Hello,

We sell equipment to owners of private pools, and want to add a cordless robotic pool cleaner. Our customers are tired of floating cables and hoses. They drop the robot in, leave it, lift it out by hand and empty it at the poolside without tools.

It should clean pools up to 10 by 5 m and 3 m deep: floor, slopes and walls. It has to scrub as well as suck, and hold at least 3 litres, or 1 kg, of wet leaves and sand, down to grains of 0.15 mm. We want 2 hours on a charge at an average draw of no more than 75 W. Water should run out as the robot is lifted. It must weigh no more than 10 kg dry and measure no more than 480 mm long and 440 mm wide.

It has to charge on our existing dock. The dock gives 29.4 V and 2 A through two sprung pins, 180 mm apart and centred. They touch the robot's underside 15 mm above the surface it stands on, and 41 mm ahead of the rear stop.

Expect chlorinated or salted water at 10 to 35 °C, and summers in full sun. Protection must be IP68 at 3 m. IEC 60335-1 applies to the robot, and UN 38.3 to its battery.

We plan 30,000 a year, at a factory cost below 250 euros. Our manufacturer assembles in house and has its own toolroom. Its regular suppliers cover die casting, sheet metal, machining, plastics, extrusion, rubber, wire goods, foam, textiles, electronics and plating, so choose whatever suits.

Please send us a concept with your reasoning, and tell us plainly where it falls short.

Kind regards

# The design

**Two hours on 75 W**

The energy comes first: 75 W for 2 h is 150 Wh. The dock's 29.4 V is seven lithium-ion cells at 4.2 V. One string of 3.5 Ah cells gives 25.4 V × 3.5 Ah = 89 Wh, or 1.2 hours, so I use two in parallel: 14 cells, 178 Wh, 14 × 48 g = 0.67 kg. They can lose 15 % with age before 2 h at 75 W is out of reach. Cells of 3.2 Ah in the same size cost a little less, but with 163 Wh they could lose only 8 %. Nickel-metal hydride at some 80 Wh/kg would weigh 2.2 kg and take a 9.0 kg robot past 10 kg.

The pump gets most of the power. At 0.15 N m and 2,800 rpm its shaft takes 44 W, or 59 W from the battery at 75 % efficiency. That leaves 8 W for each side's drive.

**One motor a side, and a brush without one**

Four driven wheels with a motor each would need two more gearmotors. At 0.43 kg each they bring the robot to 9.9 kg, and add two shaft seals. I choose two rubber tracks instead. Each rear wheel is driven and its track turns the front wheel. The tracks are TPU, moulded about 1 % short and stretched on, so no tensioner is drawn. How much of the 45 N in each run is left once the TPU has relaxed is to be tested; if teeth then jump at stall, a tensioner must be added.

The brush could sit ahead of the tracks with its own drive. With this wheelbase of 286 mm, the robot would then be 420 + 90 = 510 mm long, over the limit. So I tuck the brush between the front wheels, its axis 27 mm ahead of theirs and 25 mm lower. A 49-tooth ring gear inside each front wheel turns a 12-tooth pinion on each brush half. The brush runs 4.1 times as fast as the wheel and sweeps back toward the intake.

The cost aim decides the wheel. One acetal moulding carries outer teeth for drive gear and track, and the ring gear inside. It serves all four corners from one tool, though the rear pair doesn't use the ring gear.

The gearmotor gives 1.3 N m at 55 rpm. Through 24 and 46 teeth that is 2.5 N m, about 2.3 after losses, at 28.7 rpm or 0.185 m/s. I allow 0.3 N m for each brush half, which is 1.2 N m at the wheel. The remaining 1.1 N m pulls 18 N on each side. Under water the tracks slip long before that. The bridges limit a stall to 5 N m, or 87 N at the teeth. The 8 mm stainless shaft runs in a 688 bearing close to the gear, which carries under 200 N at stall.

**Getting the water up, through and out**

A mouth 230 mm wide lies 13.5 mm above the floor, behind the brush. Its duct narrows upward into the basket. I estimate a flow of 9 m³/h, still to be tested. That gives 0.4 m/s at the mouth and 0.9 m/s at the top of the duct, so sand keeps rising. A flap shuts the basket's inlet when the pump stops.

A basket wholly ahead of the motors would hold about 2.6 litres. It would need more length while the space over the motors stayed empty. I let it step back over the motor block and round the outlet tube, which gives about 3.7 litres. Six panels of 100 micron woven polypropylene, some 540 cm², are moulded into its frame.

The pump motor stands upright behind the basket's deep part. A 62 mm propeller in glass-filled nylon turns in a slotted tube, with 1.2 mm at the tips. Vanes above it take out the swirl. The nozzle turns the jet to the rear and upward, so it pushes the robot forward and down.

The grip is at the front and a drain flap is in the rear wall of the tub. When the robot hangs from its grip, that wall is lowest and the water runs out there. Two umbrella valves in the floor let out the rest.

**Keeping water out of the rest**

One sealed hull would need a long seal round the basket. I flood the chassis and seal two blocks, one for motors and controller and one for the battery, joined by a single lead with a watertight plug. Each can be tested with air before it goes in. Flat faces close on O-rings, squeezed by a fifth to a quarter. Each drive shaft has a lip seal, and the faster pump shaft has two in tandem with grease between. The motors hang on blind bosses, so no screw passes the housing's wall.

The battery block lies across the rear, and its back is the control panel. A magnet in the slider works two Hall switches through the wall, so no shaft passes there. A vent relieves the block if a cell fails. The two charge contacts are stainless shoulder screws in O-rings. A diode keeps them dead in water.

**Materials at 30,000 a year**

At this volume injection moulds pay for nearly every piece, with 1° of draft on most faces and about 0.55° on deep ones. Chassis and deck lie in shade and are ABS. Body, grip and side plates are ASA, for the sun. The lid is clear polycarbonate, so the owner sees when the basket is full. The motor block is glass-filled polypropylene for stiffness, and the battery box flame-retardant PC-ABS. Wheels turn wet on HDPE bushes. Screws are stainless. Motors, cells, shaft seals, ball bearings and connectors are bought. The motors are brushed, again for cost.

Two foam floats of about 0.3 litres each sit high in the body's double wall. They lift some 5.5 N, keep the robot upright and leave it about 5 N heavy.

**Building and opening it**

The two blocks are closed first and screwed into the chassis, and their lead is plugged. Duct, drive gears, brushes, wheels, tracks and side plates follow, then antenna, deck and body. Basket and lid come next, and the brush sleeves last. Service loops let each block open with its leads still plugged.

The owner opens one latch to lift the basket out, and unbuttons the brush sleeves by hand. To change the battery, a workshop removes four body screws and the deck and unplugs the lead. Four more screws are reached through holes in the rear wheels, under their snap-on covers.

**Against the brief**

- Size: met, 425 mm of 480 over tracks and brush, 396 mm of 440 over tracks and wheel covers.
- Mass: met, 9.0 kg of the 10 allowed.
- Debris: volume met, about 3.7 litres where 3 are asked. Grain size met by the 100 micron mesh, against grains of 150. Carrying 1 kg is to be tested.
- Pool size: to be tested. At 0.23 × 0.185 m²/s, one pass over 50 m² of floor takes 20 minutes without overlap, but walls and steering add to that.
- Run time and draw: to be tested. At 75 W the cells last 2.4 h. I allow for up to 3.2 A in use, or 81 W, which would miss the draw and leave 2.2 h. So the controller, which reads the motors' currents and the robot's tilt, slows the pump on the floor, not on walls, whenever the average passes 75 W. That costs some flow. A battery that has lost more than 15 % will fall short.
- Floor, slopes and scrubbing: to be tested.
- Walls: missed as drawn, and to be tested once changed. At 2.5 kg/s through 16.3 cm² the jet gives 3.8 N, of which only 2.1 N presses on the wall. Nose up, 3.2 N of it helps to carry the 5 N weight. The tracks still need a friction coefficient of about 0.9. Driving sideways on a wall, it will slide. Before release the nozzle must turn the jet squarely away from the wall through a mouth half as large, which at the same flow presses with 2 × 3.8 = 7.6 N, and the floats must lift some 2 N more, so that the empty robot needs a coefficient of 3 / 7.6 = 0.4. Room for the foam, the flow left, the grip on the floor, and how much sand it can carry up at some 6 N a kilogram under water, have to be worked out and tested. The model that follows doesn't have these changes to nozzle and floats.
- Draining while lifted: to be tested. The grip and its two 4 mm screws must be calculated for a robot still full of water.
- Dock: contact positions met, 180 mm apart, 15 mm up and 41 mm from the rear. Charging through the diode is to be tested. Its voltage drop keeps the cells below 4.2 V, and what that takes off the 2.4 h is still to be calculated.
- IP68 at 3 m: to be tested. The 2.4 mm wall behind the panel is the place to watch; its stress and sag under 0.3 bar have to be worked out.
- Water, sun, IEC 60335-1 and UN 38.3: to be tested. The pump motor's heat, some 59 - 44 = 15 W, must leave through 3 mm of plastic, and its temperature in water of 35 °C needs a sum before release.
- Factory cost: not costed, so 250 euros isn't shown; suppliers' quotes must settle it. The shared wheel, the brushed motors and the moulded structure serve it.

Two more points stay open. The rear skirt hangs plumb only 4 mm inside the treads, because tucking it in would lock it in the mould. If it scrapes on curved pool walls, the body's whole rear wall must move forward. There is also no emergency stop; the slider cuts the drives without software. Whether that is enough, the safety assessment to IEC 60335-1 must decide.

design.py (build123d, millimetres) builds the pieces and their assembly, and ends with product, the parts list, where each made piece names the folder of its shop programs. Its other words: bodies: what moves as one, the first standing still; joins: how the copies of a body hold; joints: a tree, each at 0 in the pose drawn; after: joints that move first; holds_by: the pair that keeps a setting, or hand, or load; stops: copies that meet at the end of a range; couples: gears, screws, belts and cables; springs: their two ends; cables: drawn only; order: each copy with the way it comes from, and how far; show: about six seconds of the product at work; comes_out: pulls right out; bends: pressed aside as the other moves; in_place: wound, tied or threaded where it sits; limbs: a latch, tab or flap that bends as part of its piece; yearly: how many are made in a year; spec: the ratings, loads, sizes and flows of such a product; drives: what moves each axis; tools: tool points with their payload. Part 1 of 4:

FILE: design.py
"""Cordless tracked pool cleaner. x to its right, y forward toward the brush, z up, origin on the floor midway between the axles."""

import functools
import math

from build123d import *


SIDES = (1, -1)
DRAFT, LEAST_DRAFT = 1.0, 0.55
SHUT_DRAFT = 3  # where a mould's halves shut on each other
WALL, RIB = 2.6, 1.8
COVE, RIB_COVE = 1.3, 0.7  # inside corners between walls, and at the roots of ribs and bosses
GATE_ROOM = 0.8  # round and over a neighbour's gate mark
GAP = 0.3  # between mouldings that pass or run
PILOT, BOSS, CLEAR = 3.2, 8.4, 4.5  # for 4 mm thread-forming screws
SMALL_PILOT, SMALL_BOSS, SMALL_CLEAR = 2.3, 6.2, 3.2  # for 2.9 mm ones
FAR = 240  # beyond the robot

# Body: the right half of its outline at the top and at the shoulder crease, from the rear round to the front
TOP_Z, FOOT_Z = 272, 76
TOP_RING = [(0, -150), (59, -146), (100, -136), (123, -111), (132, -67), (133, 0), (129, 66), (119, 116), (100, 146), (50, 161), (0, 166)]
CREASE_RING = [(0, -203.8, 160), (76, -197.4, 161), (127.7, -184, 164), (160, -154.5, 167), (174, -91, 168), (179.3, 0, 166), (178.6, 75, 161), (169, 132, 159), (142, 172, 159), (72, 197, 159), (0, 203, 159)]
SHOULDER = (0.8, 9)  # the steep band under the crease: how far it runs out and down
FOOT_RING = [(0, -205.8), (77, -199.5), (135, -190), (180, -168), (203, -99), (210, 0), (207, 81), (190, 143), (148, 178), (73, 200), (0, 206)]  # the rear skirt hangs plumb, 4 inside the treads
SKIN, RECESS = 3.6, 2.4  # the wall, and how far collar, side panels and handle seat lie in; both measured level
RIM_Z, RIM_BEND_Y, RIM_FALL = 265, -90, 7  # level at the rear, then falling forward by this angle
STEP_LINE = [(-FAR, 252), (-90, 252, 400), (100, 228, 150), (175, 205, 80), (FAR, 197)]
SKIRT_REAR = [(0, 81, 600), (104, 86, 40), (135, 118), (156, 137, 30), (170, 143, 20), (FAR, 143)]
SKIRT_FRONT = [(101, 93, 12), (133, 124), (155, 138, 30), (170, 143, 20), (FAR, 143)]
PANEL_SIDE = [(-124, 262), (-112, 179, 20), (114, 179, 14), (116, 262)]
PANEL_PLAN = [(200, -135), (139, -104, 10), (152, 0, 500), (148, 85, 150), (143, 125), (200, 125)]
SCOOP = [0, 0, 0, 0.6, 1, 1, 0.9, 0, 0, 0, 0]  # the side scoop's share at each point of a ring
SCOOP_ROWS = [(180, 1.2), (189, 9), (229, 1.2)]  # height, and how deep it lies: a sloping ledge, then a steep floor
SEAM_Z, SEAM_LOW_Y, SEAM_HIGH_Y = 162, 82, 94
HANDLE_NOTCH = [(60, 179), (114, 179, 14), (112, 213, 14), (60, 220)]
HANDLE_BULGE = [0, 0, 0, 0, 0, 0, 0, 0.05, 0.35, 1, 1]  # the grip's share at each point of a ring
HANDLE_ROWS = [(159, 4.5), (167, 5.6), (176, 7.4), (191, 10), (203, 7), (222, 0), (240, 0)]  # height, and how far the grip stands out
GRIP_HALF, GRIP_BACK_Y, GRIP_LOW_Z = 92, 178, 174
HANDLE_SCREW, HANDLE_SEAT_Z = (105, 174), 170
WELL_FRONT = [(73, 117, 26), (94, 165, 60), (99, 250)]
WELL_SIDE = [(139, 250), (147, 134, 18), (FAR, 108), (FAR, 250)]
WELL_BEVEL, WELL_STATIONS = (4, 2.6), 31  # round its mouth: wide and deep
CATCH_HALF, CATCH_Z = 22, (208, 217)
VENTS = [(104, 138), (108, -118)]  # let the air out of the double wall
TUB = [(122, -137, 75), (122, 123, 24), (-122, 123, 24), (-122, -137, 75)]
TUB_LOW_Z = 132.7
BODY_SCREWS = [(48, -119), (113, 44)]
LEDGE_Y = (-60, 20)
# Grille and drain flap
GRILLE = [(0, 164, 900), (114, 167, 11), (99, 245, 11), (0, 244, 2000)]  # its right half
GRILLE_BACK, GRILLE_SEAT, HOOK_GAP = 2.5, 2.5, 14  # how deep its back lies; the width of the seat under its edge, and of the seat's gap at each hook
CELL_PITCH, CELL_TIP, CELL_WEB, CELL_COLUMNS, CELL_ROWS, CELL_LOW_Z = (15.2, 8), 3.4, 1.8, 11, 8, 176
BROW = (92, 242.4, 237.4, 0.8)  # the crescent over the cells: half width, top, bottom and depth
HOOK_X, HOOK_W, HOOK_Z, BARB = 68, 9, (166.2, 243.8), 0.7
DRAIN_HALF, DRAIN_Z, DRAIN_PIVOT, DRAIN_EAR_X, DRAIN_HEEL, DRAIN_OPEN = 50, (180, 220), (-142.6, 228), 57, 3, 49
# Lid, hinge, latch and nozzle
LID_TOP_Z, LID_SKIN = 295, 3.1
LID_RINGS = [
    [(0, -140, 282), (56, -136, 282), (94, -126, 282), (114, -104, 282), (122, -64, 280), (123, 0, 275), (119, 64, 267), (109, 110, 260), (92, 137, 255), (47, 154, 252), (0, 158, 252)],
    [(0, -124, 291), (49, -121, 291), (82, -113, 291), (99, -94, 291), (105, -59, 291), (105, 0, 288), (101, 57, 282), (91, 99, 276), (75, 122, 273), (39, 134, 273), (0, 137, 273)],
    [(0, -107, 294), (40, -106, 294), (68, -101, 294), (82, -85, 294), (86, -55, 294), (86, -10, 293), (83, 30, 290), (75, 60, 288), (60, 76, 286), (32, 83, 286), (0, 85, 286)],
    [(x, y, LID_TOP_Z) for x, y in [(0, -92), (32, -92), (55, -90), (66, -77), (68, -52), (68, -22), (67, 0), (61, 14), (48, 20), (26, 21), (0, 21)]],
]
LID_WALLS = [(2, 1.9), (0.9, 2.5), (0, 2.6), (0, 2.6)]  # inward and downward at each ring
LID_ARCH = [(90, 250, 12), (100, 225)]
HINGE, HINGE_X, HINGE_R, HINGE_LUG, HINGE_LEAF, HINGE_PIN, LID_OPEN = (-139, 276), 75, 5, 10.2, 3.8, (4, 18), 100
KNUCKLE_HALF, KNUCKLE_BACK, LID_REAR_Z = 9.5, 9, 273
SEAL_RIB, SEAL_RIB_Z, LID_BLEED = 1.9, 250.1, (0, 18.5)  # how far the rib lies inside the basket's rim, and its foot; the hole that lets the air out
TURRET, TURRET_D, TURRET_Z = (94, -124), 17, (268, 292)  # beside each hinge
BARREL, LID_POST, LID_POST_D, LID_POST_Z = (-148, 293, 13), (98, 100), 13, 246  # the roll between the hinges: back, top and radius; the hollow post in each front corner
LATCH_HALF, LATCH_TOP, LATCH_CREASE, LATCH_PLATE_Y, LATCH_LOW_Z, LATCH_WALL = (41, 48, 43), (137, 273.5), (162, 250), 144.5, 204, 1.5
LATCH_SCREW, LATCH_TAIL, LATCH_TAIL_Y, LATCH_TAIL_Z, LATCH_PULL = (20, 131.5), (52, 1.9), 149.8, 264, 5.5
LATCH_RIBS, LATCH_CHEEK_X, LATCH_RIB_Y, LATCH_HOOK_Y = (-18, -9, 0, 9, 18), 39, (139.5, 141.8), 137.8  # the ribs' backs in the fold and behind the plate; the hook reaches 3.5 into its catch
PUMP_Y = -45  # the pump's axis and the nozzle over it
FLANGE = ((0, PUMP_Y + 10), 124, 100, 20)  # middle, width, length, corner
FLANGE_T, FUNNEL_D, FUNNEL_LOW_Z, NOZZLE_HOOK_X = 3.4, 74, 274, 55.7
COLLAR_HALF, COLLAR_LOW_Z = 57, 278
LID_GATE, LID_GATE_D = (0, PUMP_Y + FUNNEL_D / 2 + 8), 5  # under the nozzle's flange
HOOD_ROWS = [(-45, 35, 328), (-12, 35.5, 328), (8, 35.5, 323), (26, 34, 311), (40, 27, 296)]  # ahead of the pump's axis, half width, height
HOOD_FOOT, HOOD_BLEND = (37, PUMP_Y - 25.5, PUMP_Y + 39), [(-0.4, 6), (0.8, 2.4), (2.4, 0.3), (5, -2)]  # half width, rear and front; the blend's height over the flange, and how far it stands out
MOUTH, MOUTH_AT, MOUTH_TILT = (63, 28), (PUMP_Y - 16, 313), 57
# Antenna post
POST, POST_D, POST_SEAM_Z, POST_LOW_Z = (124, 192), 24, 122, 100
POST_L, POST_LEAN = 58, 12
POST_SCREW, POST_ARM_Z, POST_REST_Y = (POST[0], 136), 112, 174
# Tracks and wheels
AXLE_Y, AXLE_Z = 143, 67
TRACK_X, TRACK_W, BELT_R, TREAD, TREADS = 155, 43, (59.7, 63.7), (6, 3.6), 52  # a rib's width at its root and at its crest
TRACK_TOOTH, TRACK_TEETH, TRACK_TOOTH_W, TRACK_PITCH_R = (4.2, 2.2, 3.4), 114, 29, 61.5  # root, tip, height
TRACK_STRETCH = 2.2  # each end of the loop is moulded this far short of its wheel: 1% in all, or 45 N in each run
WHEEL_X, WHEEL_W, WHEEL_BORE, WHEEL_HOLE_R = 141, 45, 51.4, 33
MODULE, WHEEL_TEETH, DRIVE_TEETH, BACKLASH = 2.5, 46, 24, 0.25
RING_MODULE, RING_TEETH, PINION_TEETH, PINION_SHIFT = 2, 49, 12, 0.3
STUB_D, BUSH_D, BUSH_L, HUB_D = 22, 27, 36.3, 33
COVER_R, COVER_H, COVER_FACE, SPOKE_W, POCKET_R = 59.4, 12, 7, 29, (23, 47)
COVER_SKIRT_R, COVER_BARB_W, WHEEL_BEAD_R = WHEEL_BORE - 1.05, 17, WHEEL_BORE - 0.9
SIDE_PLATE_X, SIDE_PLATE_Z, SIDE_PLATE_ARC, SIDE_SCREW, SIDE_WELL_D, SIDE_SEAT_X = 197, (18, 126), 62.5, (0, 71), 12, 166
SIDE_PEGS, PEG_D = [(-42, 28), (42, 28)], 8
DRIVE_Y = -AXLE_Y + MODULE * (WHEEL_TEETH + DRIVE_TEETH) / 2
DRIVE_GEAR_X, DRIVE_GEAR_W, DRIVE_PIN, DRIVE_PIN_X, NOSE_SLOT = 142, 12, (3, 16), 141.8, 23.8
# Brush
BRUSH_ANGLE = -43  # from the front axle to the brush's axis
BRUSH_OFFSET = RING_MODULE * (RING_TEETH - PINION_TEETH) / 2
BRUSH_Y, BRUSH_Z = AXLE_Y + BRUSH_OFFSET * math.cos(math.radians(BRUSH_ANGLE)), AXLE_Z + BRUSH_OFFSET * math.sin(math.radians(BRUSH_ANGLE))
BRUSH_R, BLADES, BLADE_L, BLADE_T, BLADE_STEPS = 45, 16, 36, 2, 4  # the blades reach 3 below the tracks and bend on the floor
SLEEVE_X, SLEEVE_L, SLEEVE_D = 4, 63.5, 39
STUDS, STUD_D, TAB_REACH, SLEEVE_SLIT = (-16, 0, 16), 3.6, 4.6, 1  # the roller's studs along each sleeve, and the tabs that button onto them
ROLLER_D, ROLLER_FLATS, ROLLER_L = 34, 31, 127
PINION_X, PINION_W, JOURNAL_D, SQUARE, SQUARE_L = 142.6, 8, 15, 10.4, 14
# Chassis
CHEEK_X, CHEEK_R, FLOOR_Z, CHASSIS_TOP_Z, TRAY_Y = (134.4, 138.5), 63.5, (13.5, 17), 130.5, (-127, 118)
SHELF_Y, SHELF_Z, SUPPORT_SCREW, BRUSH_SEAT_D = 142, 88, (11, 134), 21
CHASSIS_GATE, CHASSIS_GATE_D = (0, TRAY_Y[1] + 2.65), 3.2  # on the front wall, under the deck
GROMMET = (16, 21)  # the lead's plug passes its hole
FLOOR_DRAIN, DRAIN_PORT, DRAIN_PORT_X, UMBRELLA = (70, -121), 4, 5, (17, 3)  # two ports under each umbrella valve; its disc and stem
INTAKE, COLLAR_Z, DUCT_SCREW = (115, 85, 111), 27, (100, 75)  # half width, rear and front edge
# Motor block
HOUSING, HOUSING_Z, HOUSING_WALL, HOUSING_FLANGE, BASE_Z = (-116, 116, -95, -8, 12), (34, 97), 3, 12, 20
BLOCK_SCREWS, BLOCK_FEET = [(123, -76), (123, -32), (85, -102), (28, -102), (85, -1), (28, -1)], [(117.5, -96.5), (117.5, -6.5)]
CORD_D, CORD_INSET, GROOVE_DEPTH = 3, 1.3, 2.3
GEARBOX, GEARBOX_X, CAN, SPIGOT_D, SHAFT_D, SHAFT_END_X, SHAFT_TAP = (40, 30), 112, (36, 50), 13, 8, 153.5, 9
LIP_SEAL, SHAFT_BEARING, NOSE_D = (18, 6), (16, 5), 23.8  # radial shaft seal 8 x 18 x 6, ball bearing 688, and the housing's nose round both
SEAL_X = CHEEK_X[1] - LIP_SEAL[1]
BEARING_X = SEAL_X - SHAFT_BEARING[1] - 0.5
STRAP_AT, STRAP_W, STRAP_SCREW_Y, STRAP_EAR_Z, STRAP_GAP = 15, 14, 28.5, 12, 0.2  # behind the gearbox's face; its ears from the shaft; what the screws draw shut
TOWER_D, TOWER_Z, PUMP_MOTOR, PUMP_PEG_R, PUMP_TAB_X, PUMP_SHAFT_Z = 66.6, 163, (57, 88), 20, 17, 198
PUMP_FACE_Z, PUMP_SEALS_Z = TOWER_Z - HOUSING_WALL, (TOWER_Z + 3, TOWER_Z + 3 + LIP_SEAL[1])
CUSHION, PUMP_RING_T, PUMP_RING_R, PUMP_RING_ARMS = (52, 42, 3), 3, 37, (30, 150, 270)  # the sponge under the pump motor, and the ring that squeezes it by a third
PUMP_RING_Z = PUMP_FACE_Z - PUMP_MOTOR[1] - 2
BLOCK_PORT, GLAND_HOLE, GASKET = (46, -79), 12.3, (16, 1.2, 1)  # the antenna's jack on the right, the battery lead's socket on the left; for M12 x 1.5; across, thick and squeezed
JACK, JACK_HOLE, JACK_PLUG = (6.35, 0.706, 11), 6.5, (9, 5.5, 22)  # RP-SMA, 1/4-36: thread, pitch and height; its plug's width, grip and length
LEAD_PLUG, LEAD_PLUG_Z, LEAD_D = (14.5, 44), 4.5, 6.2  # M12 connector, IEC 61076-2-111
MAIN_BOARD, MAIN_BOARD_AT, MAIN_BOARD_HOLES, BOARD_T = (136, 68), (0, -52, 31), (62, 29), 1.6
# Pump, float, duct and basket
TUBE_Z, TUBE_BORE, TUBE_SCREW_X, TUBE_SLOTS_Z, VANES, VANE_Z = (138, 273.4), 67.2, 42, (172, 184, 196), 14, 246
IMPELLER_Z, IMPELLER_R, IMPELLER_HUB_D, IMPELLER_BLADES, BLADE_Z = (180, 232), 31, 15, 3, (214, 222)
FLOAT_X, FLOAT_HALF, FLOAT_Z, FLOAT_LEG = 124.6, 60, (157, 241.5), (44, 14, 12)
FLOAT_FACE = [(44, 173.5), (29.6, 188.5), (27.3, 195), (21.4, 222), (11.5, 242.5)]  # its thickness at each height, under the side's scoop
DUCT_ROWS, DUCT_WALL, DUCT_LIP_Z = [(COLLAR_Z, *INTAKE), (78, 74, 87.5, 109.5), (193, 72.5, 89, 108)], 2.4, 198.6  # height, and the passage there
BASKET_HALF, BASKET_Y, BASKET_Z, BASKET_LEDGE_Z, BASKET_WALL, BASKET_DRAFT, NOTCH_R = 108, (-86, 76), (42, 246), 238, 2.2, 2, 42
LEDGE_X, GUIDE_X, BASKET_FLANGE_X = BASKET_HALF - 0.5, BASKET_HALF + 7, BASKET_HALF + 10  # where the body's ledges and guides begin, and where the flange that lies on them ends
BASKET_SIDE = [(100, 42), (6, 42, 6), (-4, 140, 12), (-100, 176), (-100, 260), (100, 260)]
SIDE_WINDOWS = [[(20, 52), (54, 52), (56, 132), (9, 132)], [(8, 138), (56, 138), (58, 224), (8, 224)], [(2, 150), (2, 224), (-68, 224), (-66, 176)]]
FRONT_WINDOW, REAR_WINDOW, FLOOR_WINDOW, MESH_T, MESH_LAP = [(3, 52), (84, 52), (90, 188), (3, 188)], (60, 90, 182, 224), (3, 84, 22, 57), 0.3, 3.5
CHUTE, CHUTE_Z, SEAL_TOP_Z = (86, 118), 199, 252  # half width and front
FLAP_PIVOT, FLAP_HALF, FLAP_L, FLAP_HEEL, FLAP_OPEN = (112.6, 205.2), 79.6, 27, 2, 70
SPRING_WIRE, SPRING_R, SPRING_TURNS, SPRING_PITCH, SPRING_LEG, SPRING_X = 0.5, 2.1, 5, 0.6, 10, FLAP_HALF - 3.8
# Battery block, whose rear face is the control panel
BATTERY_HALF, BATTERY_Z, BATTERY_Y, BATTERY_ROOM_HALF, BATTERY_WALL = 134, (16, 108), (-197, -160), 112, 3
BATTERY_ROUND, BATTERY_SHOULDER, BATTERY_TOP_Y, PANEL_SEAM_X = 24, 78, -168, 122
BATTERY_SCREWS, BATTERY_FIXINGS, BATTERY_GLAND, BATTERY_VENT = [(122, 46), (122, 78)], [(-AXLE_Y, AXLE_Z + way * WHEEL_HOLE_R) for way in SIDES], (-92, 62), (-92, 87)
RIM_SCREWS = [(50 * k, z) for z in (BATTERY_Z[0] - 3.5, BATTERY_Z[1] + 3.5) for k in range(-2, 3)]  # so close that the cover stays down on its O-ring
COVER_Y, CUP, CUP_Y, BATTERY_CORD_D = (-158, -155.2), (-73.6, 73.6, 22, 96, 3), -135.35, 2.5
CELL, CELL_SPACING, CELLS, PACK_Y, PACK_Z, HOLDER_Z, HOLDER_H = (18.4, 65), 20, (7, 2), -156.5, 24, (30, 74), 8  # 18650 cells, 7 in series and 2 in parallel
CONTACT, CONTACT_SEAT_Z, CONTACT_HEAD, CONTACT_KEY, CONTACT_THREAD = (90, -169), (17.6, 21.4), (10.4, 2.6, 1), (3, 2), (4, 0.7, 8)
CONTACT_SHANK, CONTACT_CORD_D, CONTACT_GLAND = (6, 3.85), 1.5, (8.4, 1.9)  # its shoulder, in an O-ring 6 x 1.5 that the bore squeezes by a fifth
PANEL, PANEL_T, PANEL_WALL = (-114, 114, 43.5, 76, 6), 1.5, 3.9
SLIDER_AT, SLIDER, SLIDER_WINDOW, SLIDER_FIELD, SLIDER_TRAVEL, SLIDER_SPRING = (46, 61), (42, 19, 3.6), (30, 16), (69, 25), 5, (3.2, 12)
HALL_X = 8  # each Hall switch from the slider's middle, where the resting magnet's field is nil
LAMPS, LAMP, BATTERY_LAMP_AT, BATTERY_LAMP, LENS_FLANGE = [(4, 66), (4, 56), (89, 61)], (6.5, 3), (-48, 61), (8, 15), 2.6
PANEL_BOARD, PANEL_BOARD_AT, PANEL_BOARD_HOLES = (172, 23), (20, -184.4, 61), [(-61, 61), (-14, 61), (100, 61)]
# Bought parts
SOCKETS = {"battery": (-46, -26.5, 4), "pump": (0, -26.5, 3), "right": (22, -26.5, 2), "left": (-22, -26.5, 2)}  # along the main board's rear edge: x, y, poles; JST VH
SOCKET_PITCH, PLUG_H = 3.96, 16.5
ANTENNA_SOCKET, PANEL_SOCKET = (46, -27), (83, 55)  # on the main board; on the panel board, as x and z
TERMINAL, TERMINAL_T = (7, 7), 0.8  # a ring terminal's barrel: how far from the stud, and how high
GUARD_BOARD, GUARD_BOARD_AT, ANTENNA = (24, 56, 6), (91, 66), (7, 38)
POLE_D, POWER_D, DRIVE_D, SIGNAL_D, BEND = 2.4, 2, 1.4, 1.2, 3.1  # leads of 1.5, 1, 0.35 and 0.2 mm2 over their insulation; their bends in diameters
LOOP_X, LOOP_Y, LOOP_Z = (28, 76), (-29, -15), (82.5, 69.5, 56.5)  # where the leads' service loops turn in the motor block


# ---------------------------------------------------------------- sketches and features
# An outline is a list of corners (u, v) or (u, v, radius), across an axis: (y, z) across x, (x, z) across y, (x, y) across z.


def point(axis, u, v, w):
    return Vector(*{"x": (w, u, v), "y": (u, w, v), "z": (u, v, w)}[axis])


def polar(r, degrees, centre=(0, 0)):
    return centre[0] + r * math.cos(math.radians(degrees)), centre[1] + r * math.sin(math.radians(degrees))


def lean(depth, draft=DRAFT):
    """How far a drafted face moves over that depth."""
    return abs(depth) * math.tan(math.radians(draft))


def rect(u0, u1, v0, v1, r=0):
    return [(u0, v0, r), (u1, v0, r), (u1, v1, r), (u0, v1, r)]


def plate(centre, width, height, r=0):
    return rect(centre[0] - width / 2, centre[0] + width / 2, centre[1] - height / 2, centre[1] + height / 2, r)


def oblong(centre, width, height):
    return plate(centre, width, height, min(width, height) / 2 - 0.1)


def flipped(corners, side=-1):
    return [(side * c[0], *c[1:]) for c in corners]


def symmetric(half):
    return [*half, *flipped([c for c in half if c[0]])[::-1]]


def legs(corners):
    """Each corner with its radius and the ways to its two neighbours."""
    spots = [Vector(*c[:2]) for c in corners]
    return [(p, c[2] if len(c) > 2 else 0, (spots[k - 1] - p).normalized(), (spots[(k + 1) % len(spots)] - p).normalized()) for k, (p, c) in enumerate(zip(spots, corners))]


def inset(corners, by):
    """The outline moved inward, with its radii."""
    sense = math.copysign(1, sum(a[0] * b[1] - b[0] * a[1] for a, b in zip(corners, [*corners[1:], corners[0]])))
    moved = []
    for p, r, back, on in legs(corners):
        n0, n1 = Vector(back.Y, -back.X) * sense, Vector(-on.Y, on.X) * sense
        q = p + (n0 + n1) * (by / (1 + n0.dot(n1)))
        moved.append((q.X, q.Y, r and max(r - by * math.copysign(1, on.cross(back).Z * sense), 0.2)))
    return moved


def outline(corners, w=0, axis="z"):
    runs = []
    for p, r, back, on in legs(corners):
        half = math.radians(back.get_angle(on)) / 2
        run = [p + back * (r / math.tan(half)), p + (back + on).normalized() * (r / math.sin(half) - r), p + on * (r / math.tan(half))] if r else [p]
        runs.append([point(axis, q.X, q.Y, w) for q in run])
    edges = []
    for run, after in zip(runs, [*runs[1:], runs[0]]):
        if len(run) == 3:
            edges.append(Edge.make_three_point_arc(*run))
        edges.append(Edge.make_line(run[-1], after[0]))
    return Wire(edges)


def prism(corners, w0, w1, draft=DRAFT, axis="z"):
    """The outline extruded from w0 to w1, narrowing by the draft."""
    if not draft:
        return Solid.extrude(Face(outline(corners, w0, axis)), point(axis, 0, 0, w1 - w0))
    return Solid.make_loft([outline(corners, w0, axis), outline(inset(corners, lean(w1 - w0, draft)), w1, axis)], ruled=True)


def coved(corners, floor, mouth):
    """A room that widens from its floor to its mouth along z, rounded where floor and walls meet."""
    room = prism(corners, floor, mouth, -LEAST_DRAFT)
    return room.fillet(COVE, room.edges().filter_by_position(Axis.Z, floor - 0.01, floor + 0.01))


def through(corners, axis, w0=-FAR, w1=FAR):
    return prism(corners, w0, w1, 0, axis)


def spun(section, centre=(0, 0), axis="z"):
    """The outline (radius, w) revolved about the axis through centre."""
    flat = Plane(point(axis, *centre, 0), x_dir=point(axis, 1, 0, 0), z_dir=point(axis, 1, 0, 0).cross(point(axis, 0, 0, 1)))
    return Solid.revolve(flat * Face(outline(section)), 360, Axis(flat.origin, point(axis, 0, 0, 1)))


def rod(d, centre, w0, w1, draft=DRAFT, axis="z"):
    """A boss or core pin, d across at w0."""
    return spun([(0, w0), (d / 2, w0), (d / 2 - lean(w1 - w0, draft), w1), (0, w1)], centre, axis)


def pilot(centre, w0, w1, d=PILOT, axis="z"):
    """The hole for a thread-forming screw, with its lead-in at w0."""
    way = math.copysign(1, w1 - w0)
    return spun([(0, w0), (d / 2 + 0.55, w0), (d / 2 + 0.08, w0 + way * 0.6), (d / 2 + 0.08 - lean(w1 - w0, LEAST_DRAFT), w1), (0, w1)], centre, axis)


def gate_pocket(centre, d, z):
    """The hollow in a face at z that lies over a neighbour's gate mark."""
    return rod(d + 3 * GATE_ROOM, centre, z, z + GATE_ROOM, 20)


def turned(shape, count, start=0):
    return [shape.rotate(Axis.Z, start + 360 * k / count) for k in range(count)]


def both(shape):
    """The shape and its mirror image on the left."""
    return [shape, shape.mirror(Plane.YZ)]


def cut(*tools):
    add(list(tools), mode=Mode.SUBTRACT)


def keep(tool):
    add(tool, mode=Mode.INTERSECT)


def common(shape, *others):
    for other in others:
        shape = Part(shape.intersect(other).solids())
    return shape


def without(shape, *tools):
    return Part(shape.cut(*tools).solids())


def joined(shape, *others):
    return Part(shape.fuse(*others).solids())


def inside_corners(shape, where=lambda p: True, over=0.001):
    """Its sharp hollow edges whose middle lies there, and that are over that length."""
    sides = {}
    for face in shape.faces():
        for edge in face.edges():
            sides.setdefault(edge, []).append((face, edge))
    corners = []
    for (face, edge), (other, _) in (pair for pair in sides.values() if len(pair) == 2):
        if edge.length > over and where(middle := edge @ 0.5):
            normal, turned_to = face.normal_at(middle), other.normal_at(middle)
            if normal.get_angle(turned_to) > 30 and normal.cross(turned_to).dot(edge % 0.5) < 0:
                corners.append(edge)
    return corners


def at_level(axis, *levels):
    return lambda p: any(abs(abs(getattr(p, axis.upper())) - abs(w)) < 0.01 for w in levels)


# ---------------------------------------------------------------- the skin


def rim_z(y):
    return RIM_Z - max(y - RIM_BEND_Y, 0) * math.tan(math.radians(RIM_FALL))


def below(line, down=0):
    """All that lies under a line of the side view."""
    return through([*[(c[0], c[1] - down, *c[2:]) for c in line], (FAR, 0), (-FAR, 0)], "x")


def under_rim(down=0):
    return below([(-FAR, RIM_Z), (RIM_BEND_Y, RIM_Z, 300), (FAR, rim_z(FAR))], down)


def under_skirt(up=0):
    """What lies below the body's lower edge, behind and ahead of the middle."""
    rear, front = ([(c[0], c[1] + up, *c[2:]) for c in line] for line in (SKIRT_REAR, SKIRT_FRONT))
    return joined(through(symmetric([*rear, (FAR, 0)]), "y", -FAR, 0), through(symmetric([*front, (FAR, 0)]), "y", 0, FAR))


def drawn_in(half, by):
    """A ring's points moved inward, level; by is one size, or one for each point."""
    wide = [flipped(half)[1], *half, flipped(half)[-2]]
    moved = []
    for k, (a, p, b) in enumerate(zip(wide, half, wide[2:])):
        way = ((Vector(*p[:2]) - Vector(*a[:2])).normalized() + (Vector(*b[:2]) - Vector(*p[:2])).normalized()).normalized()
        d = by[k] if isinstance(by, list) else by
        moved.append((p[0] - way.Y * d, p[1] + way.X * d, p[2]))
    return moved


def ring(half):
    """The closed curve through a right half and its mirror image."""
    run = [0]
    for a, b in zip(TOP_RING, TOP_RING[1:]):
        run.append(run[-1] + math.dist(a, b))
    ends = [Vector((half[1][0] - half[0][0]) / run[1], 0, 0), Vector((half[-1][0] - half[-2][0]) / (run[-1] - run[-2]), 0, 0)]
    right = Edge.make_spline([Vector(p) for p in half], ends, parameters=run, scale=False)
    left = Edge.make_spline([Vector(p) for p in flipped(half)[::-1]], ends[::-1], parameters=[run[-1] - s for s in run[::-1]], scale=False)
    return Wire([right, left])


def level(half, z):
    return [(x, y, z) for x, y, *_ in half]


def flank(heights):
    """The ring where the body's upper wall has these heights."""
    return [tuple(c + (t - c) * (z - crease[2]) / (TOP_Z - crease[2]) for c, t in zip(crease, top)) for crease, top, z in zip(CREASE_RING, level(TOP_RING, TOP_Z), heights)]


@functools.cache
def skin(depth=0):
    """The body's full form, or what lies that far inside it."""
    out, down = SHOULDER
    shoulder = [(x, y, z - down) for x, y, z in drawn_in(CREASE_RING, -out)]
    return Solid.make_loft([ring(drawn_in(half, depth)) for half in (level(FOOT_RING, FOOT_Z), shoulder, CREASE_RING, level(TOP_RING, TOP_Z))], ruled=True)


def wall_hits(x, z, depth=0):
    return [hit.Y for face in skin(depth).faces() for hit, _ in face.find_intersection_points(Axis((x + 0.01, 0, z), (0, 1, 0)))]


def rear_y(x, z, depth=0):
    """Where the rear wall lies."""
    return min(wall_hits(x, z, depth))


def handle_zone(more=0):
    return through([(SEAM_LOW_Y + 1 - more, SEAM_Z - more), (FAR + 1, SEAM_Z - more), (FAR + 1, 262), (SEAM_HIGH_Y - 1 - more, 262), (SEAM_HIGH_Y + 1 - more, 196), (SEAM_LOW_Y - more, 196)], "x", -FAR - 1, FAR + 1)


def scoop(depth):
    """All that lies outside the side panels' ledge and floor."""
    rows = [drawn_in(flank([z] * len(TOP_RING)), [depth + deep * share for share in SCOOP]) for z, deep in SCOOP_ROWS]
    return without(through(rect(100, FAR, -FAR, FAR), "z", SCOOP_ROWS[0][0] + 0.5, SCOOP_ROWS[-1][0] - 0.5), Solid.make_loft([ring(half) for half in rows], ruled=True))


def stepped(depth, more):
    """The form with its collar, side panels and handle seat set back; more widens these, for the inside."""
    panel = common(through(inset(PANEL_SIDE, -more), "x", 100, FAR), prism(inset(PANEL_PLAN, -more), 261, 170, 2))
    proud = without(below(STEP_LINE, more), handle_zone(more), *both(panel))
    return without(without(skin(depth), without(without(through(plate((0, 0), 2 * FAR - 2, 2 * FAR - 2), "z", 100, 290), proud), skin(depth + RECESS))), *both(common(scoop(depth), panel)))


def well(more=0):
    """The hollow behind and under the handle, and the pockets for its bosses."""
    x, y = HANDLE_SCREW
    hollow = common(through(inset(symmetric(WELL_FRONT), -more), "y", 100, FAR), through(inset(WELL_SIDE, -more), "x"))
    return joined(hollow, *both(prism(inset(rect(85, x + 5.5, y - 5.5, 215, 4), -more), HANDLE_SEAT_Z - more, 245, -DRAFT)))


def well_bevel():
    """Swept round the well's mouth, from the handle's seam on one side to that on the other."""
    (corner_x, low, r), (x, z, _), _ = WELL_FRONT
    (wide, deep), slope = WELL_BEVEL, math.atan2(z - low, x - corner_x)
    mouth = [(corner_x + (SEAM_Z + 2 - low) / math.tan(slope), SEAM_Z + 2), (corner_x + 1, low + 2.2, r), (0, low + 1, 2000)]
    path = Wire(outline([*mouth, *flipped(mouth[:2])[::-1]], 0, "y").edges()[:-1])
    sections = []
    for k in range(WELL_STATIONS):
        at, out = path @ (k / (WELL_STATIONS - 1)), (path % (k / (WELL_STATIONS - 1))).cross(Vector(0, 1, 0))
        at += Vector(0, max(wall_hits(at.X, at.Z)), 0)
        sections.append(Wire.make_polygon([at + out * u + Vector(0, v, 0) for u, v in ((1.5 * wide, deep / 2), (-wide / 2, -1.5 * deep), (-wide / 2, deep / 2))]))
    return Solid.make_loft(sections)


def grille_window(less=0):
    return prism(inset(symmetric(GRILLE), less), -220, -141, LEAST_DRAFT, "y")


def make_body():
    hinge_y, hinge_z = HINGE
    with BuildPart() as body:
        add(common(stepped(0, 0), under_rim()))
        room = common(stepped(SKIN, SKIN), under_rim(WALL))
        cut(without(room, well(WALL), prism(inset(TUB, -WALL), TOP_Z, TUB_LOW_Z, LEAST_DRAFT)))
        cut(under_skirt(), well(), prism(TUB, TOP_Z, TUB_LOW_Z - 1, LEAST_DRAFT))
        fillet(inside_corners(body.part, lambda p: abs(p.Z - rim_z(p.Y) + WALL) < 0.8), COVE)
        fillet(inside_corners(body.part, lambda p: abs(p.X) < HANDLE_SCREW[0] + 12 and p.Y > TUB[1][1] + 5 and p.Z < 240), RIB_COVE)
        cut(well_bevel())
        # lugs on the chassis' towers, and ledges under the basket's rim
        (rear_x, rear), (side_x, side) = BODY_SCREWS
        lugs = [rect(rear_x - 9, rear_x + 9, -137, rear + 7, 1), rect(side_x - 7, 122, side - 8, side + 8, 1)]
        add([one for lug in lugs for one in both(prism(lug, TUB_LOW_Z, TUB_LOW_Z + 3))])
        gusset = through([(-138, TUB_LOW_Z + 1), (rear + 5, TUB_LOW_Z + 1), (rear + 5, TUB_LOW_Z + 4), (-138, TUB_LOW_Z + 22)], "x")
        add([one for way in SIDES for one in both(common(gusset, prism(plate((rear_x + way * 6.4, rear - 3), RIB + 0.2, 29), TUB_LOW_Z + 2, TUB_LOW_Z + 24, LEAST_DRAFT)))])
        fillet(inside_corners(body.part, lambda p: abs(p.X) < TUB[0][0] and TUB[0][1] < p.Y < side + 9 and TUB_LOW_Z < p.Z < TUB_LOW_Z + 24, over=12), RIB_COVE)
        add([one for y in LEDGE_Y for one in both(prism(rect(LEDGE_X, 123, y - 1.7, y + 1.7), TUB_LOW_Z, BASKET_LEDGE_Z, LEAST_DRAFT))])
        fillet(inside_corners(body.part, lambda p: abs(p.X) < TUB[0][0] and p.Z > TUB_LOW_Z + 30 and any(abs(p.Y - y) < 2 for y in LEDGE_Y)), COVE)
        add([one for y in LEDGE_Y for one in both(prism(rect(GUIDE_X, 123, y - 0.8, y + 0.8), BASKET_LEDGE_Z - 20, BASKET_LEDGE_Z + 9, LEAST_DRAFT))])
        # ribs that keep the floats in place
        keepers = [(way * y, low) for y, low in ((FLOAT_HALF + 1.3, 205), (FLOAT_HALF - 25, FLOAT_Z[1])) for way in SIDES]
        add([one for y, low in keepers for one in both(prism(rect(123, 129.5, y - 1.4, y + 1.4), rim_z(y) - 1.3, low, LEAST_DRAFT))])
        fillet(inside_corners(body.part, lambda p: TUB[0][0] < abs(p.X) < 131 and abs(p.Y) < FLOAT_HALF + 4 and 200 < p.Z < rim_z(p.Y) - 1, over=3), RIB_COVE)
        # hinge lugs, and the forks of the drain flap
        lug = [(hinge_y - HINGE_R, RIM_Z - 2.5), (hinge_y + HINGE_R, RIM_Z - 2.5), (hinge_y + HINGE_R - 0.2, hinge_z + HINGE_R, 4.7), (hinge_y - HINGE_R + 0.2, hinge_z + HINGE_R, 4.7)]
        half, crown = HINGE_LEAF / 2, hinge_z + 9
        section = symmetric([(half + 0.8, RIM_Z - 3), (half + 0.75, RIM_Z), (half - 0.03, RIM_Z, RIB_COVE), (half - lean(crown - RIM_Z + 3, LEAST_DRAFT), crown)])
        leaves = [through(section, "y").translate((HINGE_X + way * (HINGE_LUG - HINGE_LEAF) / 2, 0, 0)) for way in SIDES]
        add([one for leaf in leaves for one in both(common(through(lug, "x"), leaf))])
        fork_y, fork_z = DRAIN_PIVOT
        add(both(prism(rect(DRAIN_EAR_X - 1.5, DRAIN_EAR_X + 1.5, fork_y - 3.4, -137.2), RIM_Z - 1.5, fork_z - 5, LEAST_DRAFT)))
        fillet(inside_corners(body.part, lambda p: abs(abs(p.X) - DRAIN_EAR_X) < 2 and fork_z < p.Z < RIM_Z - 5, over=20), RIB_COVE)
        cut(*body_windows())
        cut(*body_holes(), *[one for spot in BODY_SCREWS for one in both(rod(CLEAR, spot, TUB_LOW_Z - 1, TUB_LOW_Z + 4, 0))], *both(lug_hole(HINGE_X + HINGE_LUG / 2 + 1)))
    return body.part


def lug_hole(end):
    return rod(HINGE_PIN[0] + 0.25, HINGE, HINGE_X - HINGE_LUG / 2 - 1, end, 0, "x")


def post_notch():
    """Where the antenna post lies sunk in body and handle."""
    r, top = POST_D / 2 + 1, POST_SEAM_Z + POST_L + 2
    return spun([(0, POST_LOW_Z - 5), (r + 1.8, POST_LOW_Z - 5), (r - 0.8, top - 24, 60), (r - 3.6, top, 7), (0, top)], (POST[0], POST[1] - 8.5))


def body_holes():
    """The post's notch, the handle's screw holes, and the air vents in the rim."""
    vents = [one for x, y in VENTS for one in both(rod(3, (x, y), rim_z(y) - 3.5, rim_z(y) + 1, -DRAFT))]
    return [post_notch(), *both(rod(CLEAR, HANDLE_SCREW, HANDLE_SEAT_Z - WALL - 0.5, HANDLE_SEAT_Z + 0.5, -DRAFT)), *vents]


def body_windows():
    """Grille window with its seat, drain window and fork slots from the rear; the latch's catch from the front."""
    fork_y, fork_z = DRAIN_PIVOT
    gaps = [one for z in HOOK_Z for one in both(prism(plate((HOOK_X, z), HOOK_GAP, 12), -220, -141, LEAST_DRAFT, "y"))]
    seat = without(skin(GRILLE_BACK + 0.05), grille_window(GRILLE_SEAT), *gaps)
    shell = without(grille_window(), seat, skin(SKIN + RECESS + 1))
    drain = prism(rect(-DRAIN_HALF, DRAIN_HALF, *DRAIN_Z, 5), -146, -132, DRAFT, "y")
    slots = both(through([(fork_y - 6, fork_z - 1.9), (fork_y + 1.75, fork_z - 1.75, 1.6), (fork_y + 1.75, fork_z + 1.75, 1.6), (fork_y - 6, fork_z + 1.9)], "x", DRAIN_EAR_X - 3, DRAIN_EAR_X + 3))
    return [shell, drain, *slots, prism(rect(-CATCH_HALF, CATCH_HALF, *CATCH_Z, 1), 146, 135, DRAFT, "y")]


@functools.cache
def handle_form(depth):
    """The skin, swelling into the grip at the front."""
    rows = [drawn_in(flank([z] * len(TOP_RING)), [depth - out * share for share in HANDLE_BULGE]) for z, out in HANDLE_ROWS]
    return Solid.make_loft([ring(half) for half in rows])


def grip_frame():
    """The grip's roof, back wall and ends."""
    plan = symmetric([(0, GRIP_BACK_Y + 2, 450), (GRIP_HALF, GRIP_BACK_Y - 14), (GRIP_HALF, 230)])
    return without(prism(plan, 230, GRIP_LOW_Z, LEAST_DRAFT), common(prism(inset(plan, WALL), GRIP_LOW_Z - 1, 230, LEAST_DRAFT), below(STEP_LINE, WALL)))


def make_handle():
    with BuildPart() as handle:
        add(common(handle_form(-0.4), without(common(handle_zone(-GAP), below(STEP_LINE)), through(HANDLE_NOTCH, "x"))))
        cut(without(handle_form(RECESS - 0.25), grip_frame()))
        fillet(inside_corners(handle.part), COVE)
        # the bosses that carry the robot, each tied to the face and to the grip's end
        x, y = HANDLE_SCREW
        end = GRIP_HALF - 0.6
        flared = [(end - 1, y - 2.4), (end, y - 2.4), (end, y - 0.8, COVE), (x, y - 0.8), (x, y + 0.8), (end, y + 0.8, COVE), (end, y + 2.4), (end - 1, y + 2.4)]
        webs = [prism(rect(x - 0.8, x + 0.8, y, 205), HANDLE_SEAT_Z + 0.4, 215, -LEAST_DRAFT), prism(flared, GRIP_LOW_Z + 1, 215, -LEAST_DRAFT)]
        add([common(boss, handle_form(1), below(STEP_LINE)) for boss in both(joined(rod(BOSS - 0.8, HANDLE_SCREW, HANDLE_SEAT_Z, 215, -LEAST_DRAFT), *webs))])
        fillet(inside_corners(handle.part, lambda p: abs(p.X) > x - BOSS / 2, over=20), RIB_COVE)
        cut(*both(pilot(HANDLE_SCREW, HANDLE_SEAT_Z, HANDLE_SEAT_Z + 32)), post_notch())
    return handle.part


def honeycomb():
    """The grille's openings; every other column ends in half cells."""
    (across, up), holes = CELL_PITCH, []
    for column in range(CELL_COLUMNS // 2 + 1):
        for row in range(-(column % 2), CELL_ROWS):
            x, z, flat = column * across, CELL_LOW_Z + (row + column % 2 / 2) * up, (across - CELL_TIP) / 2
            cell = [(x + flat + CELL_TIP, z), (x + flat, z + up / 2), (x - flat, z + up / 2), (x - flat - CELL_TIP, z), (x - flat, z - up / 2), (x + flat, z - up / 2)]
            if column % 2 and row in (-1, CELL_ROWS - 1):
                cell = cell[:4] if row < 0 else [*cell[3:], cell[0]]
            y = rear_y(x, z)
            hole = prism(inset(cell, CELL_WEB / 2), y + 9, y - 6, DRAFT, "y")
            holes += both(hole) if column else [hole]
    return holes


def brow():
    half, top, low, deep = BROW
    return without(prism(symmetric([(0, 2 * low - top + 3.6, 900), (half, top - 1.4, 0.6), (half, top, 0.6)]), -150, -180, -LEAST_DRAFT, "y"), skin(deep - 0.3))


def hook_catches():
    """The height of each hook's outer face, the way its barb points, and where it catches inside the body's wall."""
    return [(z, way, rear_y(HOOK_X + HOOK_W / 2, z + way * (0.6 + 0.4 * way), SKIN) + 0.25) for z, way in zip(HOOK_Z, (-1, 1))]


def hook_sides(z, catch):
    return prism(plate((HOOK_X, z), HOOK_W + 2 * lean(20, SHUT_DRAFT), 12), catch - 20, catch + 6, SHUT_DRAFT, "y")


def grille_hooks():
    hooks = []
    for z, way, catch in hook_catches():
        root = rear_y(HOOK_X, z - way, 1.2)
        arm = [(root, z - way * 0.05), (catch, z), (catch, z + way * BARB), (catch + 1, z + way * (BARB - 0.05)), (catch + 5, z - way * 0.5), (catch + 5, z - way * 1.5), (root, z - way * RIB)]
        hooks += both(common(through(arm, "x"), hook_sides(z, catch)))
    return hooks


def make_grille():
    fork_y, fork_z = DRAIN_PIVOT
    with BuildPart() as grille:
        add(without(common(skin(-0.3), grille_window(0.2)), skin(GRILLE_BACK)))
        keep(prism(rect(-FAR, FAR, GRILLE[0][1] + 1, TOP_Z), -220, -141, LEAST_DRAFT, "y"))  # a flat keeps the gate mark off the body's sill
        cut(*honeycomb(), brow())
        add(grille_hooks())
        # fingers that shut the drain flap's forks
        add([common(finger, skin(1)) for finger in both(prism(plate((DRAIN_EAR_X + 1.5, fork_z), 7, 1.75), -168, fork_y - 1.7, LEAST_DRAFT, "y"))])
    return grille.part


def make_drain_flap():
    """About its pivot."""
    seat, low = TUB[0][1] - WALL + lean(TOP_Z - DRAIN_Z[1], LEAST_DRAFT) - DRAIN_PIVOT[0] - 0.05, DRAIN_Z[0] - 4 - DRAIN_PIVOT[1]
    half = DRAIN_EAR_X - 1.5 - GAP
    with BuildPart() as flap:
        add(prism(rect(-half, half, low, -4, 3), seat, seat - 1.6, DRAFT, "y"))
        rib = through([(seat - 1, -8), (seat, -8), (seat, -DRAIN_HEEL), (1.2, 1, 0.8), (-1.6, 1, 0.8), (-3.2, -8), (-1, low + 3.2), (seat - 1, low + 3)], "x")
        add([common(rib, prism(rect(x - 1, x + 1, low, 4), seat, -4, DRAFT, "y")) for x in (-half + 2, 0, half - 2)])
        add(rod(3, (0, 0), -DRAIN_EAR_X - 3, DRAIN_EAR_X + 3, 0, "x"))
    return flap.part


@functools.cache
def dome(share=0):
    """The lid's form; share 1 gives its inside, a half the middle of its wall."""
    edge = flank([rim_z(p[1]) for p in flank([250] * len(TOP_RING))])
    foot = [(x, y, 243 - 0.1 * y) for x, y, _ in drawn_in(edge, RECESS - 4.5 + LID_SKIN * share)]
    rows = [[(x, y, z - down * share) for x, y, z in drawn_in(half, inward * share)] for half, (inward, down) in zip(LID_RINGS, LID_WALLS)]
    crown = [[tuple(Vector(a) + (Vector(b) - Vector(a)) * k / 4) for a, b in zip(*rows[-2:])] for k in (1, 2, 3)]
    return Solid.make_loft([ring(half) for half in (foot, drawn_in(edge, RECESS + 0.4 + LID_SKIN * share), *rows[:-1], *crown, rows[-1])])


def knuckle_roof():
    """So high that the hood's tail meets the lug when the lid is open."""
    return HINGE[1] + (HINGE_R - 0.05 - KNUCKLE_BACK * math.cos(math.radians(LID_OPEN))) / math.sin(math.radians(LID_OPEN))


def knuckle_sides():
    return prism(plate((HINGE_X, HINGE[0]), 2 * KNUCKLE_HALF, 100), HINGE[1] - 8, 300, LEAST_DRAFT)

def knuckle_back():
    """The upper and the lower end of the hood's overhanging rear face."""
    y, z = HINGE
    return (y - KNUCKLE_BACK, knuckle_roof() - 1), (y - KNUCKLE_BACK + 3, z - 6.5)


def knuckle(less=0):
    """The hood over a hinge lug, or the room in it."""
    (y, z), roof, (upper, lower) = HINGE, knuckle_roof(), knuckle_back()
    if less:
        return common(through([(y - 12, 250), (y + 45, 250), (y + 45, z + 12.6), (y + 26, z + 12.6), (y + 2, roof), (y - 12, roof)], "x"), prism(plate((HINGE_X, y), HINGE_LUG + 2 * GAP + 0.5, 120), 255, 290, LEAST_DRAFT))
    side = [(*lower, 4), (y + 8, lower[1]), (y + 27, z + 14), (y + 23, z + 14), (y - 2, roof + 3.8, 12), (upper[0], roof + 3.2, 1.5), upper]
    return common(through(side, "x"), knuckle_sides())


def lid_arches():
    """The lid's edge rises over the handle's well and between the hinges."""
    return [through(symmetric(LID_ARCH), "y", 140, FAR), through(symmetric([(94, LID_REAR_Z, 6), (106, 255)]), "y", -FAR, -120)]


def barrel(less=0):
    """The roll along the lid's rear edge, or the room in it."""
    back, top, r = BARREL
    side = [(back - 0.4, 262), (back + 50, 262), (back + 50, top - 3), (back, top + 0.4, r)]
    return common(through(inset(side, less), "x"), prism(plate((0, back), 2 * (HINGE_X - KNUCKLE_HALF + 1 - less), 120), 255, 300, LEAST_DRAFT))


def lid_collar():
    """Stands under the lid's flat top, round the nozzle; open at the rear."""
    rear, ceiling = BASKET_Y[0] + SEAL_RIB, LID_TOP_Z - WALL
    path = rect(-COLLAR_HALF, COLLAR_HALF, rear, PUMP_Y + 56, 16)
    with BuildPart() as collar:
        add([band(path, -1.1, 1.1, LID_TOP_Z, COLLAR_LOW_Z, draft=LEAST_DRAFT), band(path, -WALL, WALL, ceiling, LID_TOP_Z, draft=0)])
        fillet(inside_corners(collar.part), COVE)
        cut(prism(rect(-41.5, 41.5, -100, -70), 275, LID_TOP_Z + 1, -DRAFT), prism(rect(-70, 70, -100, rear), 275, LID_TOP_Z + 1, 0))
    return collar.part


def make_lid():
    boss_z = LATCH_TAIL_Z - lean(LATCH_TAIL_Y - LATCH_SCREW[1] - 3, LEAST_DRAFT)
    rib = band(basket_plan(SEAL_RIB), -1.1, 1.1, LID_TOP_Z, SEAL_RIB_Z, draft=LEAST_DRAFT)
    skirt = without(band(TUB, -WALL, 0, LID_TOP_Z, 230, draft=LEAST_DRAFT), under_rim(-0.2))
    post = without(rod(LID_POST_D, LID_POST, LID_POST_Z, 290, -LEAST_DRAFT), rod(LID_POST_D - 2.8, LID_POST, LID_POST_Z, 290, LEAST_DRAFT))
    arms = [prism(rect(x - 0.8, x + 0.8, HINGE[0] + 6, BASKET_Y[0] + SEAL_RIB), LID_REAR_Z - 1, LID_TOP_Z, -LEAST_DRAFT) for x in (HINGE_X + way * (KNUCKLE_HALF - 2) for way in SIDES)]
    with BuildPart() as lid:
        add(without(dome(), dome(1), under_rim(), *lid_arches()))
        # the rib that shuts the basket, and the skirt that shuts the tub, so that the pump draws through the basket and not under the lid's edge
        add([common(wall, dome(0.5)) for wall in (rib, skirt)])
        fillet(inside_corners(lid.part), COVE)
        # the corner posts, two arms from each hinge, the latch's bosses and the collar
        add([common(one, dome(0.5)) for part in (post, *arms) for one in both(part)])
        fillet(inside_corners(lid.part, lambda p: p.Y > 0), RIB_COVE)
        fillet(inside_corners(lid.part, lambda p: p.Y > HINGE[0] + 20 and p.Z > LID_REAR_Z), 0.5)
        add([common(part, dome(0.5)) for part in (lid_collar(), *both(rod(SMALL_BOSS, LATCH_SCREW, boss_z, 290, -DRAFT)))])
        # the roll between the hinges and the turrets beside them; the skirt runs on through both
        add([without(part, dome(0.5), under_rim(), *lid_arches()) for part in (barrel(), *both(rod(TURRET_D, TURRET, *TURRET_Z, 4)))])
        cut(barrel(WALL), *both(rod(TURRET_D - 3, TURRET, TURRET_Z[0] - 10, TURRET_Z[1] - 2.3, 4)))
        add(common(skirt, joined(barrel(WALL / 2), *both(rod(TURRET_D - 1.5, TURRET, TURRET_Z[0] - 4, TURRET_Z[1] - 1.2, 4)))))
        fillet(inside_corners(lid.part, lambda p: abs(p.X) < HINGE_X - KNUCKLE_HALF - WALL and p.Y < HINGE[0] + 5), COVE)
        cut(prism(symmetric([(LATCH_HALF[0] + GAP, LATCH_TOP[0] - 1.2), (LATCH_HALF[1] + GAP, LATCH_CREASE[0]), (LATCH_HALF[1] + GAP, 190)]), 240, 290, -DRAFT))
        add(both(knuckle()))
        cut(*both(knuckle(1)), *both(pilot(LATCH_SCREW, boss_z, boss_z + 7.2, SMALL_PILOT)), *lid_holes(LID_TOP_Z - 5, LID_TOP_Z + 1))
        cut(*both(pin_hole(HINGE_X + KNUCKLE_HALF + 1.5)))
    return lid.part


def pin_hole(end):
    return rod(HINGE_PIN[0] - 0.03, HINGE, HINGE_X - KNUCKLE_HALF - 1.5, end, 0, "x")


def lid_holes(z0, z1):
    """For the nozzle's funnel and snap arms, chamfered to clear their roots; and the air bleed."""
    bore, slot = FUNNEL_D + 0.6, rect(NOZZLE_HOOK_X - 3.2, NOZZLE_HOOK_X + 0.15, PUMP_Y + 3.7, PUMP_Y + 16.3)
    return [rod(bore, (0, PUMP_Y), z0, z1, -DRAFT), rod(bore, (0, PUMP_Y), LID_TOP_Z - 1.1, z1, -45), rod(2, LID_BLEED, z0, z1, -DRAFT),
            *both(prism(slot, z0, z1, -0.5)), *both(prism(slot, LID_TOP_Z - RIB_COVE, z1, -45))]


def hood(less):
    """The nozzle's hood behind its sloping mouth, or the room in it."""
    rows = [outline(inset(symmetric([(half + 4, 270), (half - 1.5, top, 16.5)]), less), PUMP_Y + ahead - less * (ahead > 30), "y") for ahead, half, top in HOOD_ROWS]
    y, z = polar(less, MOUTH_TILT - 90, MOUTH_AT)
    behind = through([polar(50, MOUTH_TILT, (y, z)), (FAR, 360), (FAR, 260), polar(-50, MOUTH_TILT, (y, z))], "x")
    return common(Solid.make_loft(rows), behind)


def mouth(depth=5):
    face = Plane((0, *MOUTH_AT), x_dir=(1, 0, 0), z_dir=(0, *polar(1, MOUTH_TILT + 90)))
    return face * prism(inset(plate((0, 0), *MOUTH, 12.5), lean(depth, 6)), -depth, 20, -6)


def hood_blend(top):
    half, rear, front = HOOD_FOOT
    plan = lambda rise: symmetric([(half, rear + rise / math.tan(math.radians(MOUTH_TILT)), 15), (half, front - rise, 35)])
    return Solid.make_loft([outline(inset(plan(rise), -out), top + rise) for rise, out in HOOD_BLEND])


def make_nozzle():
    top, bore = LID_TOP_Z + FLANGE_T, FUNNEL_D - 3.4
    with BuildPart() as nozzle:
        add(prism(plate(*FLANGE), LID_TOP_Z, top))
        fillet(nozzle.edges().group_by(Axis.Z)[-1], 2)
        add([common(hood(0), rod(FUNNEL_D + 3.4, (0, PUMP_Y), top - 1, 335)), hood_blend(top), rod(FUNNEL_D, (0, PUMP_Y), LID_TOP_Z + 1, FUNNEL_LOW_Z)])
        fillet(inside_corners(nozzle.part, at_level("z", LID_TOP_Z)), COVE)
        # snap arms under the flange
        x, catch = NOZZLE_HOOK_X, COLLAR_LOW_Z - 0.05
        arm = [(x, LID_TOP_Z + 1), (x, catch), (x + BARB + 0.4, catch), (x + BARB + 0.35, catch - 1), (x - 0.4, catch - 5), (x - 1.4, catch - 5), (x - 1.9, LID_TOP_Z + 1)]
        add(both(common(through(arm, "y"), prism(plate((x, PUMP_Y + 10), 9, 12), LID_TOP_Z + 1, catch - 7))))
        fillet(inside_corners(nozzle.part, at_level("z", LID_TOP_Z)), RIB_COVE)
        room = rod(bore, (0, PUMP_Y), FUNNEL_LOW_Z, 335)
        cut(common(room, joined(hood(2.4), through(plate((0, 0), 200, 200), "z", 260, top - 2.4))), mouth())
        fillet(inside_corners(nozzle.part, lambda p: at_level("z", top - 2.4)(p) and p.Y < MOUTH_AT[0]), COVE)
        cut(gate_pocket(LID_GATE, LID_GATE_D, LID_TOP_Z))
    return nozzle.part


def latch_line(back=0):
    """The latch's face in the side view, from its top down over the crease and the pull plate."""
    (top_y, top_z), (crease_y, crease_z) = LATCH_TOP, LATCH_CREASE
    return [(top_y, top_z - back * 1.1), (top_y + 10 - back * 0.5, top_z - 6 - back, 20), (crease_y - back * 1.6, crease_z + back * 0.2, back * 0.8), (LATCH_PLATE_Y + 1.8 - back, crease_z - 9 + back * 0.5, 5), (LATCH_PLATE_Y + 1.8 - back, LATCH_LOW_Z)]


def make_latch():
    """Ribs make it stiff from tail to hook. It bends only in its tail, which lies inboard of the hook, so a pull on the lid draws the hook further in."""
    (top_y, top_z), (crease_y, crease_z), (top, crease, low), (width, thick) = LATCH_TOP, LATCH_CREASE, LATCH_HALF, LATCH_TAIL
    (fold, back), hook_y, hook_z, knee = LATCH_RIB_Y, LATCH_HOOK_Y, CATCH_Z[1] - 0.15, crease_z - 11
    inside = through([*latch_line(LATCH_WALL / 2), (120, LATCH_LOW_Z), (120, top_z - 1)], "x")
    cheek = [(back + 4, knee - 2), (fold, knee + 4), (fold, LATCH_TAIL_Z - 1), (170, LATCH_TAIL_Z - 1), (170, knee - 2)]
    rib = [(back, knee), *cheek[1:4], (170, LATCH_LOW_Z + 1), (LATCH_PLATE_Y + 1, LATCH_LOW_Z + 1), (back + 0.4, CATCH_Z[0] + 0.5), (hook_y, hook_z - 1), (back, hook_z - 1)]
    with BuildPart() as latch:
        add(through([*latch_line(), *latch_line(LATCH_WALL)[::-1]], "x", -crease - 1, crease + 1))
        keep(through(symmetric([(top - 0.5, top_z + 1), (top + 3, top_z - 9), (crease - 0.3, crease_z), (low, crease_z - 9), (low - 1, LATCH_LOW_Z, 9)]), "y"))
        # the tail under the lid's bosses, the hook, and the ribs, which end in its ramps
        add(prism(rect(-width / 2, width / 2, LATCH_TAIL_Z - thick, LATCH_TAIL_Z), LATCH_TAIL_Y, LATCH_SCREW[1] - 5, LEAST_DRAFT, "y"))
        fillet(inside_corners(latch.part, over=width / 2), RIB_COVE)
        add(prism(rect(-CATCH_HALF + 2, CATCH_HALF - 2, hook_z - 2, hook_z), LATCH_PLATE_Y + 1, hook_y, DRAFT, "y"))
        cut(through([(hook_y - 0.2, hook_z - 1), (hook_y + 1.2, hook_z + 0.1), (hook_y - 0.2, hook_z + 0.1)], "x"))  # draws the lid down onto its seal
        add([common(inside, through(side, "x"), prism(plate((x, knee), 1.6, 90), crease_y, hook_y - 1, LEAST_DRAFT, "y"))
             for side, places in ((rib, LATCH_RIBS), (cheek, (-LATCH_CHEEK_X, LATCH_CHEEK_X))) for x in places])
        fillet([edge for edge in inside_corners(latch.part, lambda p: p.Y > fold + 1, over=3) if abs((edge % 0.5).X) < 0.5], RIB_COVE)
        cut(*both(prism(symmetric([(SMALL_CLEAR / 2, 1.6, 1.5), (SMALL_CLEAR / 2 + 0.3, -8)]), 250, LATCH_TAIL_Z + 1, 0).translate((*LATCH_SCREW, 0))))
    return latch.part


def post_form(less):
    """A bullet that leans back from the seam."""
    r, length = POST_D / 2 - less, POST_L - less
    bullet = spun([(0, -6), (r + 0.3, -6), (r - 2.2, 32, 100), (r - 6.9 + less * 0.2, length, 5.6 - less), (0, length)])
    return Pos(*POST, POST_SEAM_Z) * Rot(POST_LEAN, 0, 0) * bullet


def make_post_cap():
    with BuildPart() as cap:
        add(post_form(0))
        cut(post_form(2.2), through(plate(POST, 60, 60), "z", 0, POST_SEAM_Z))
    return cap.part
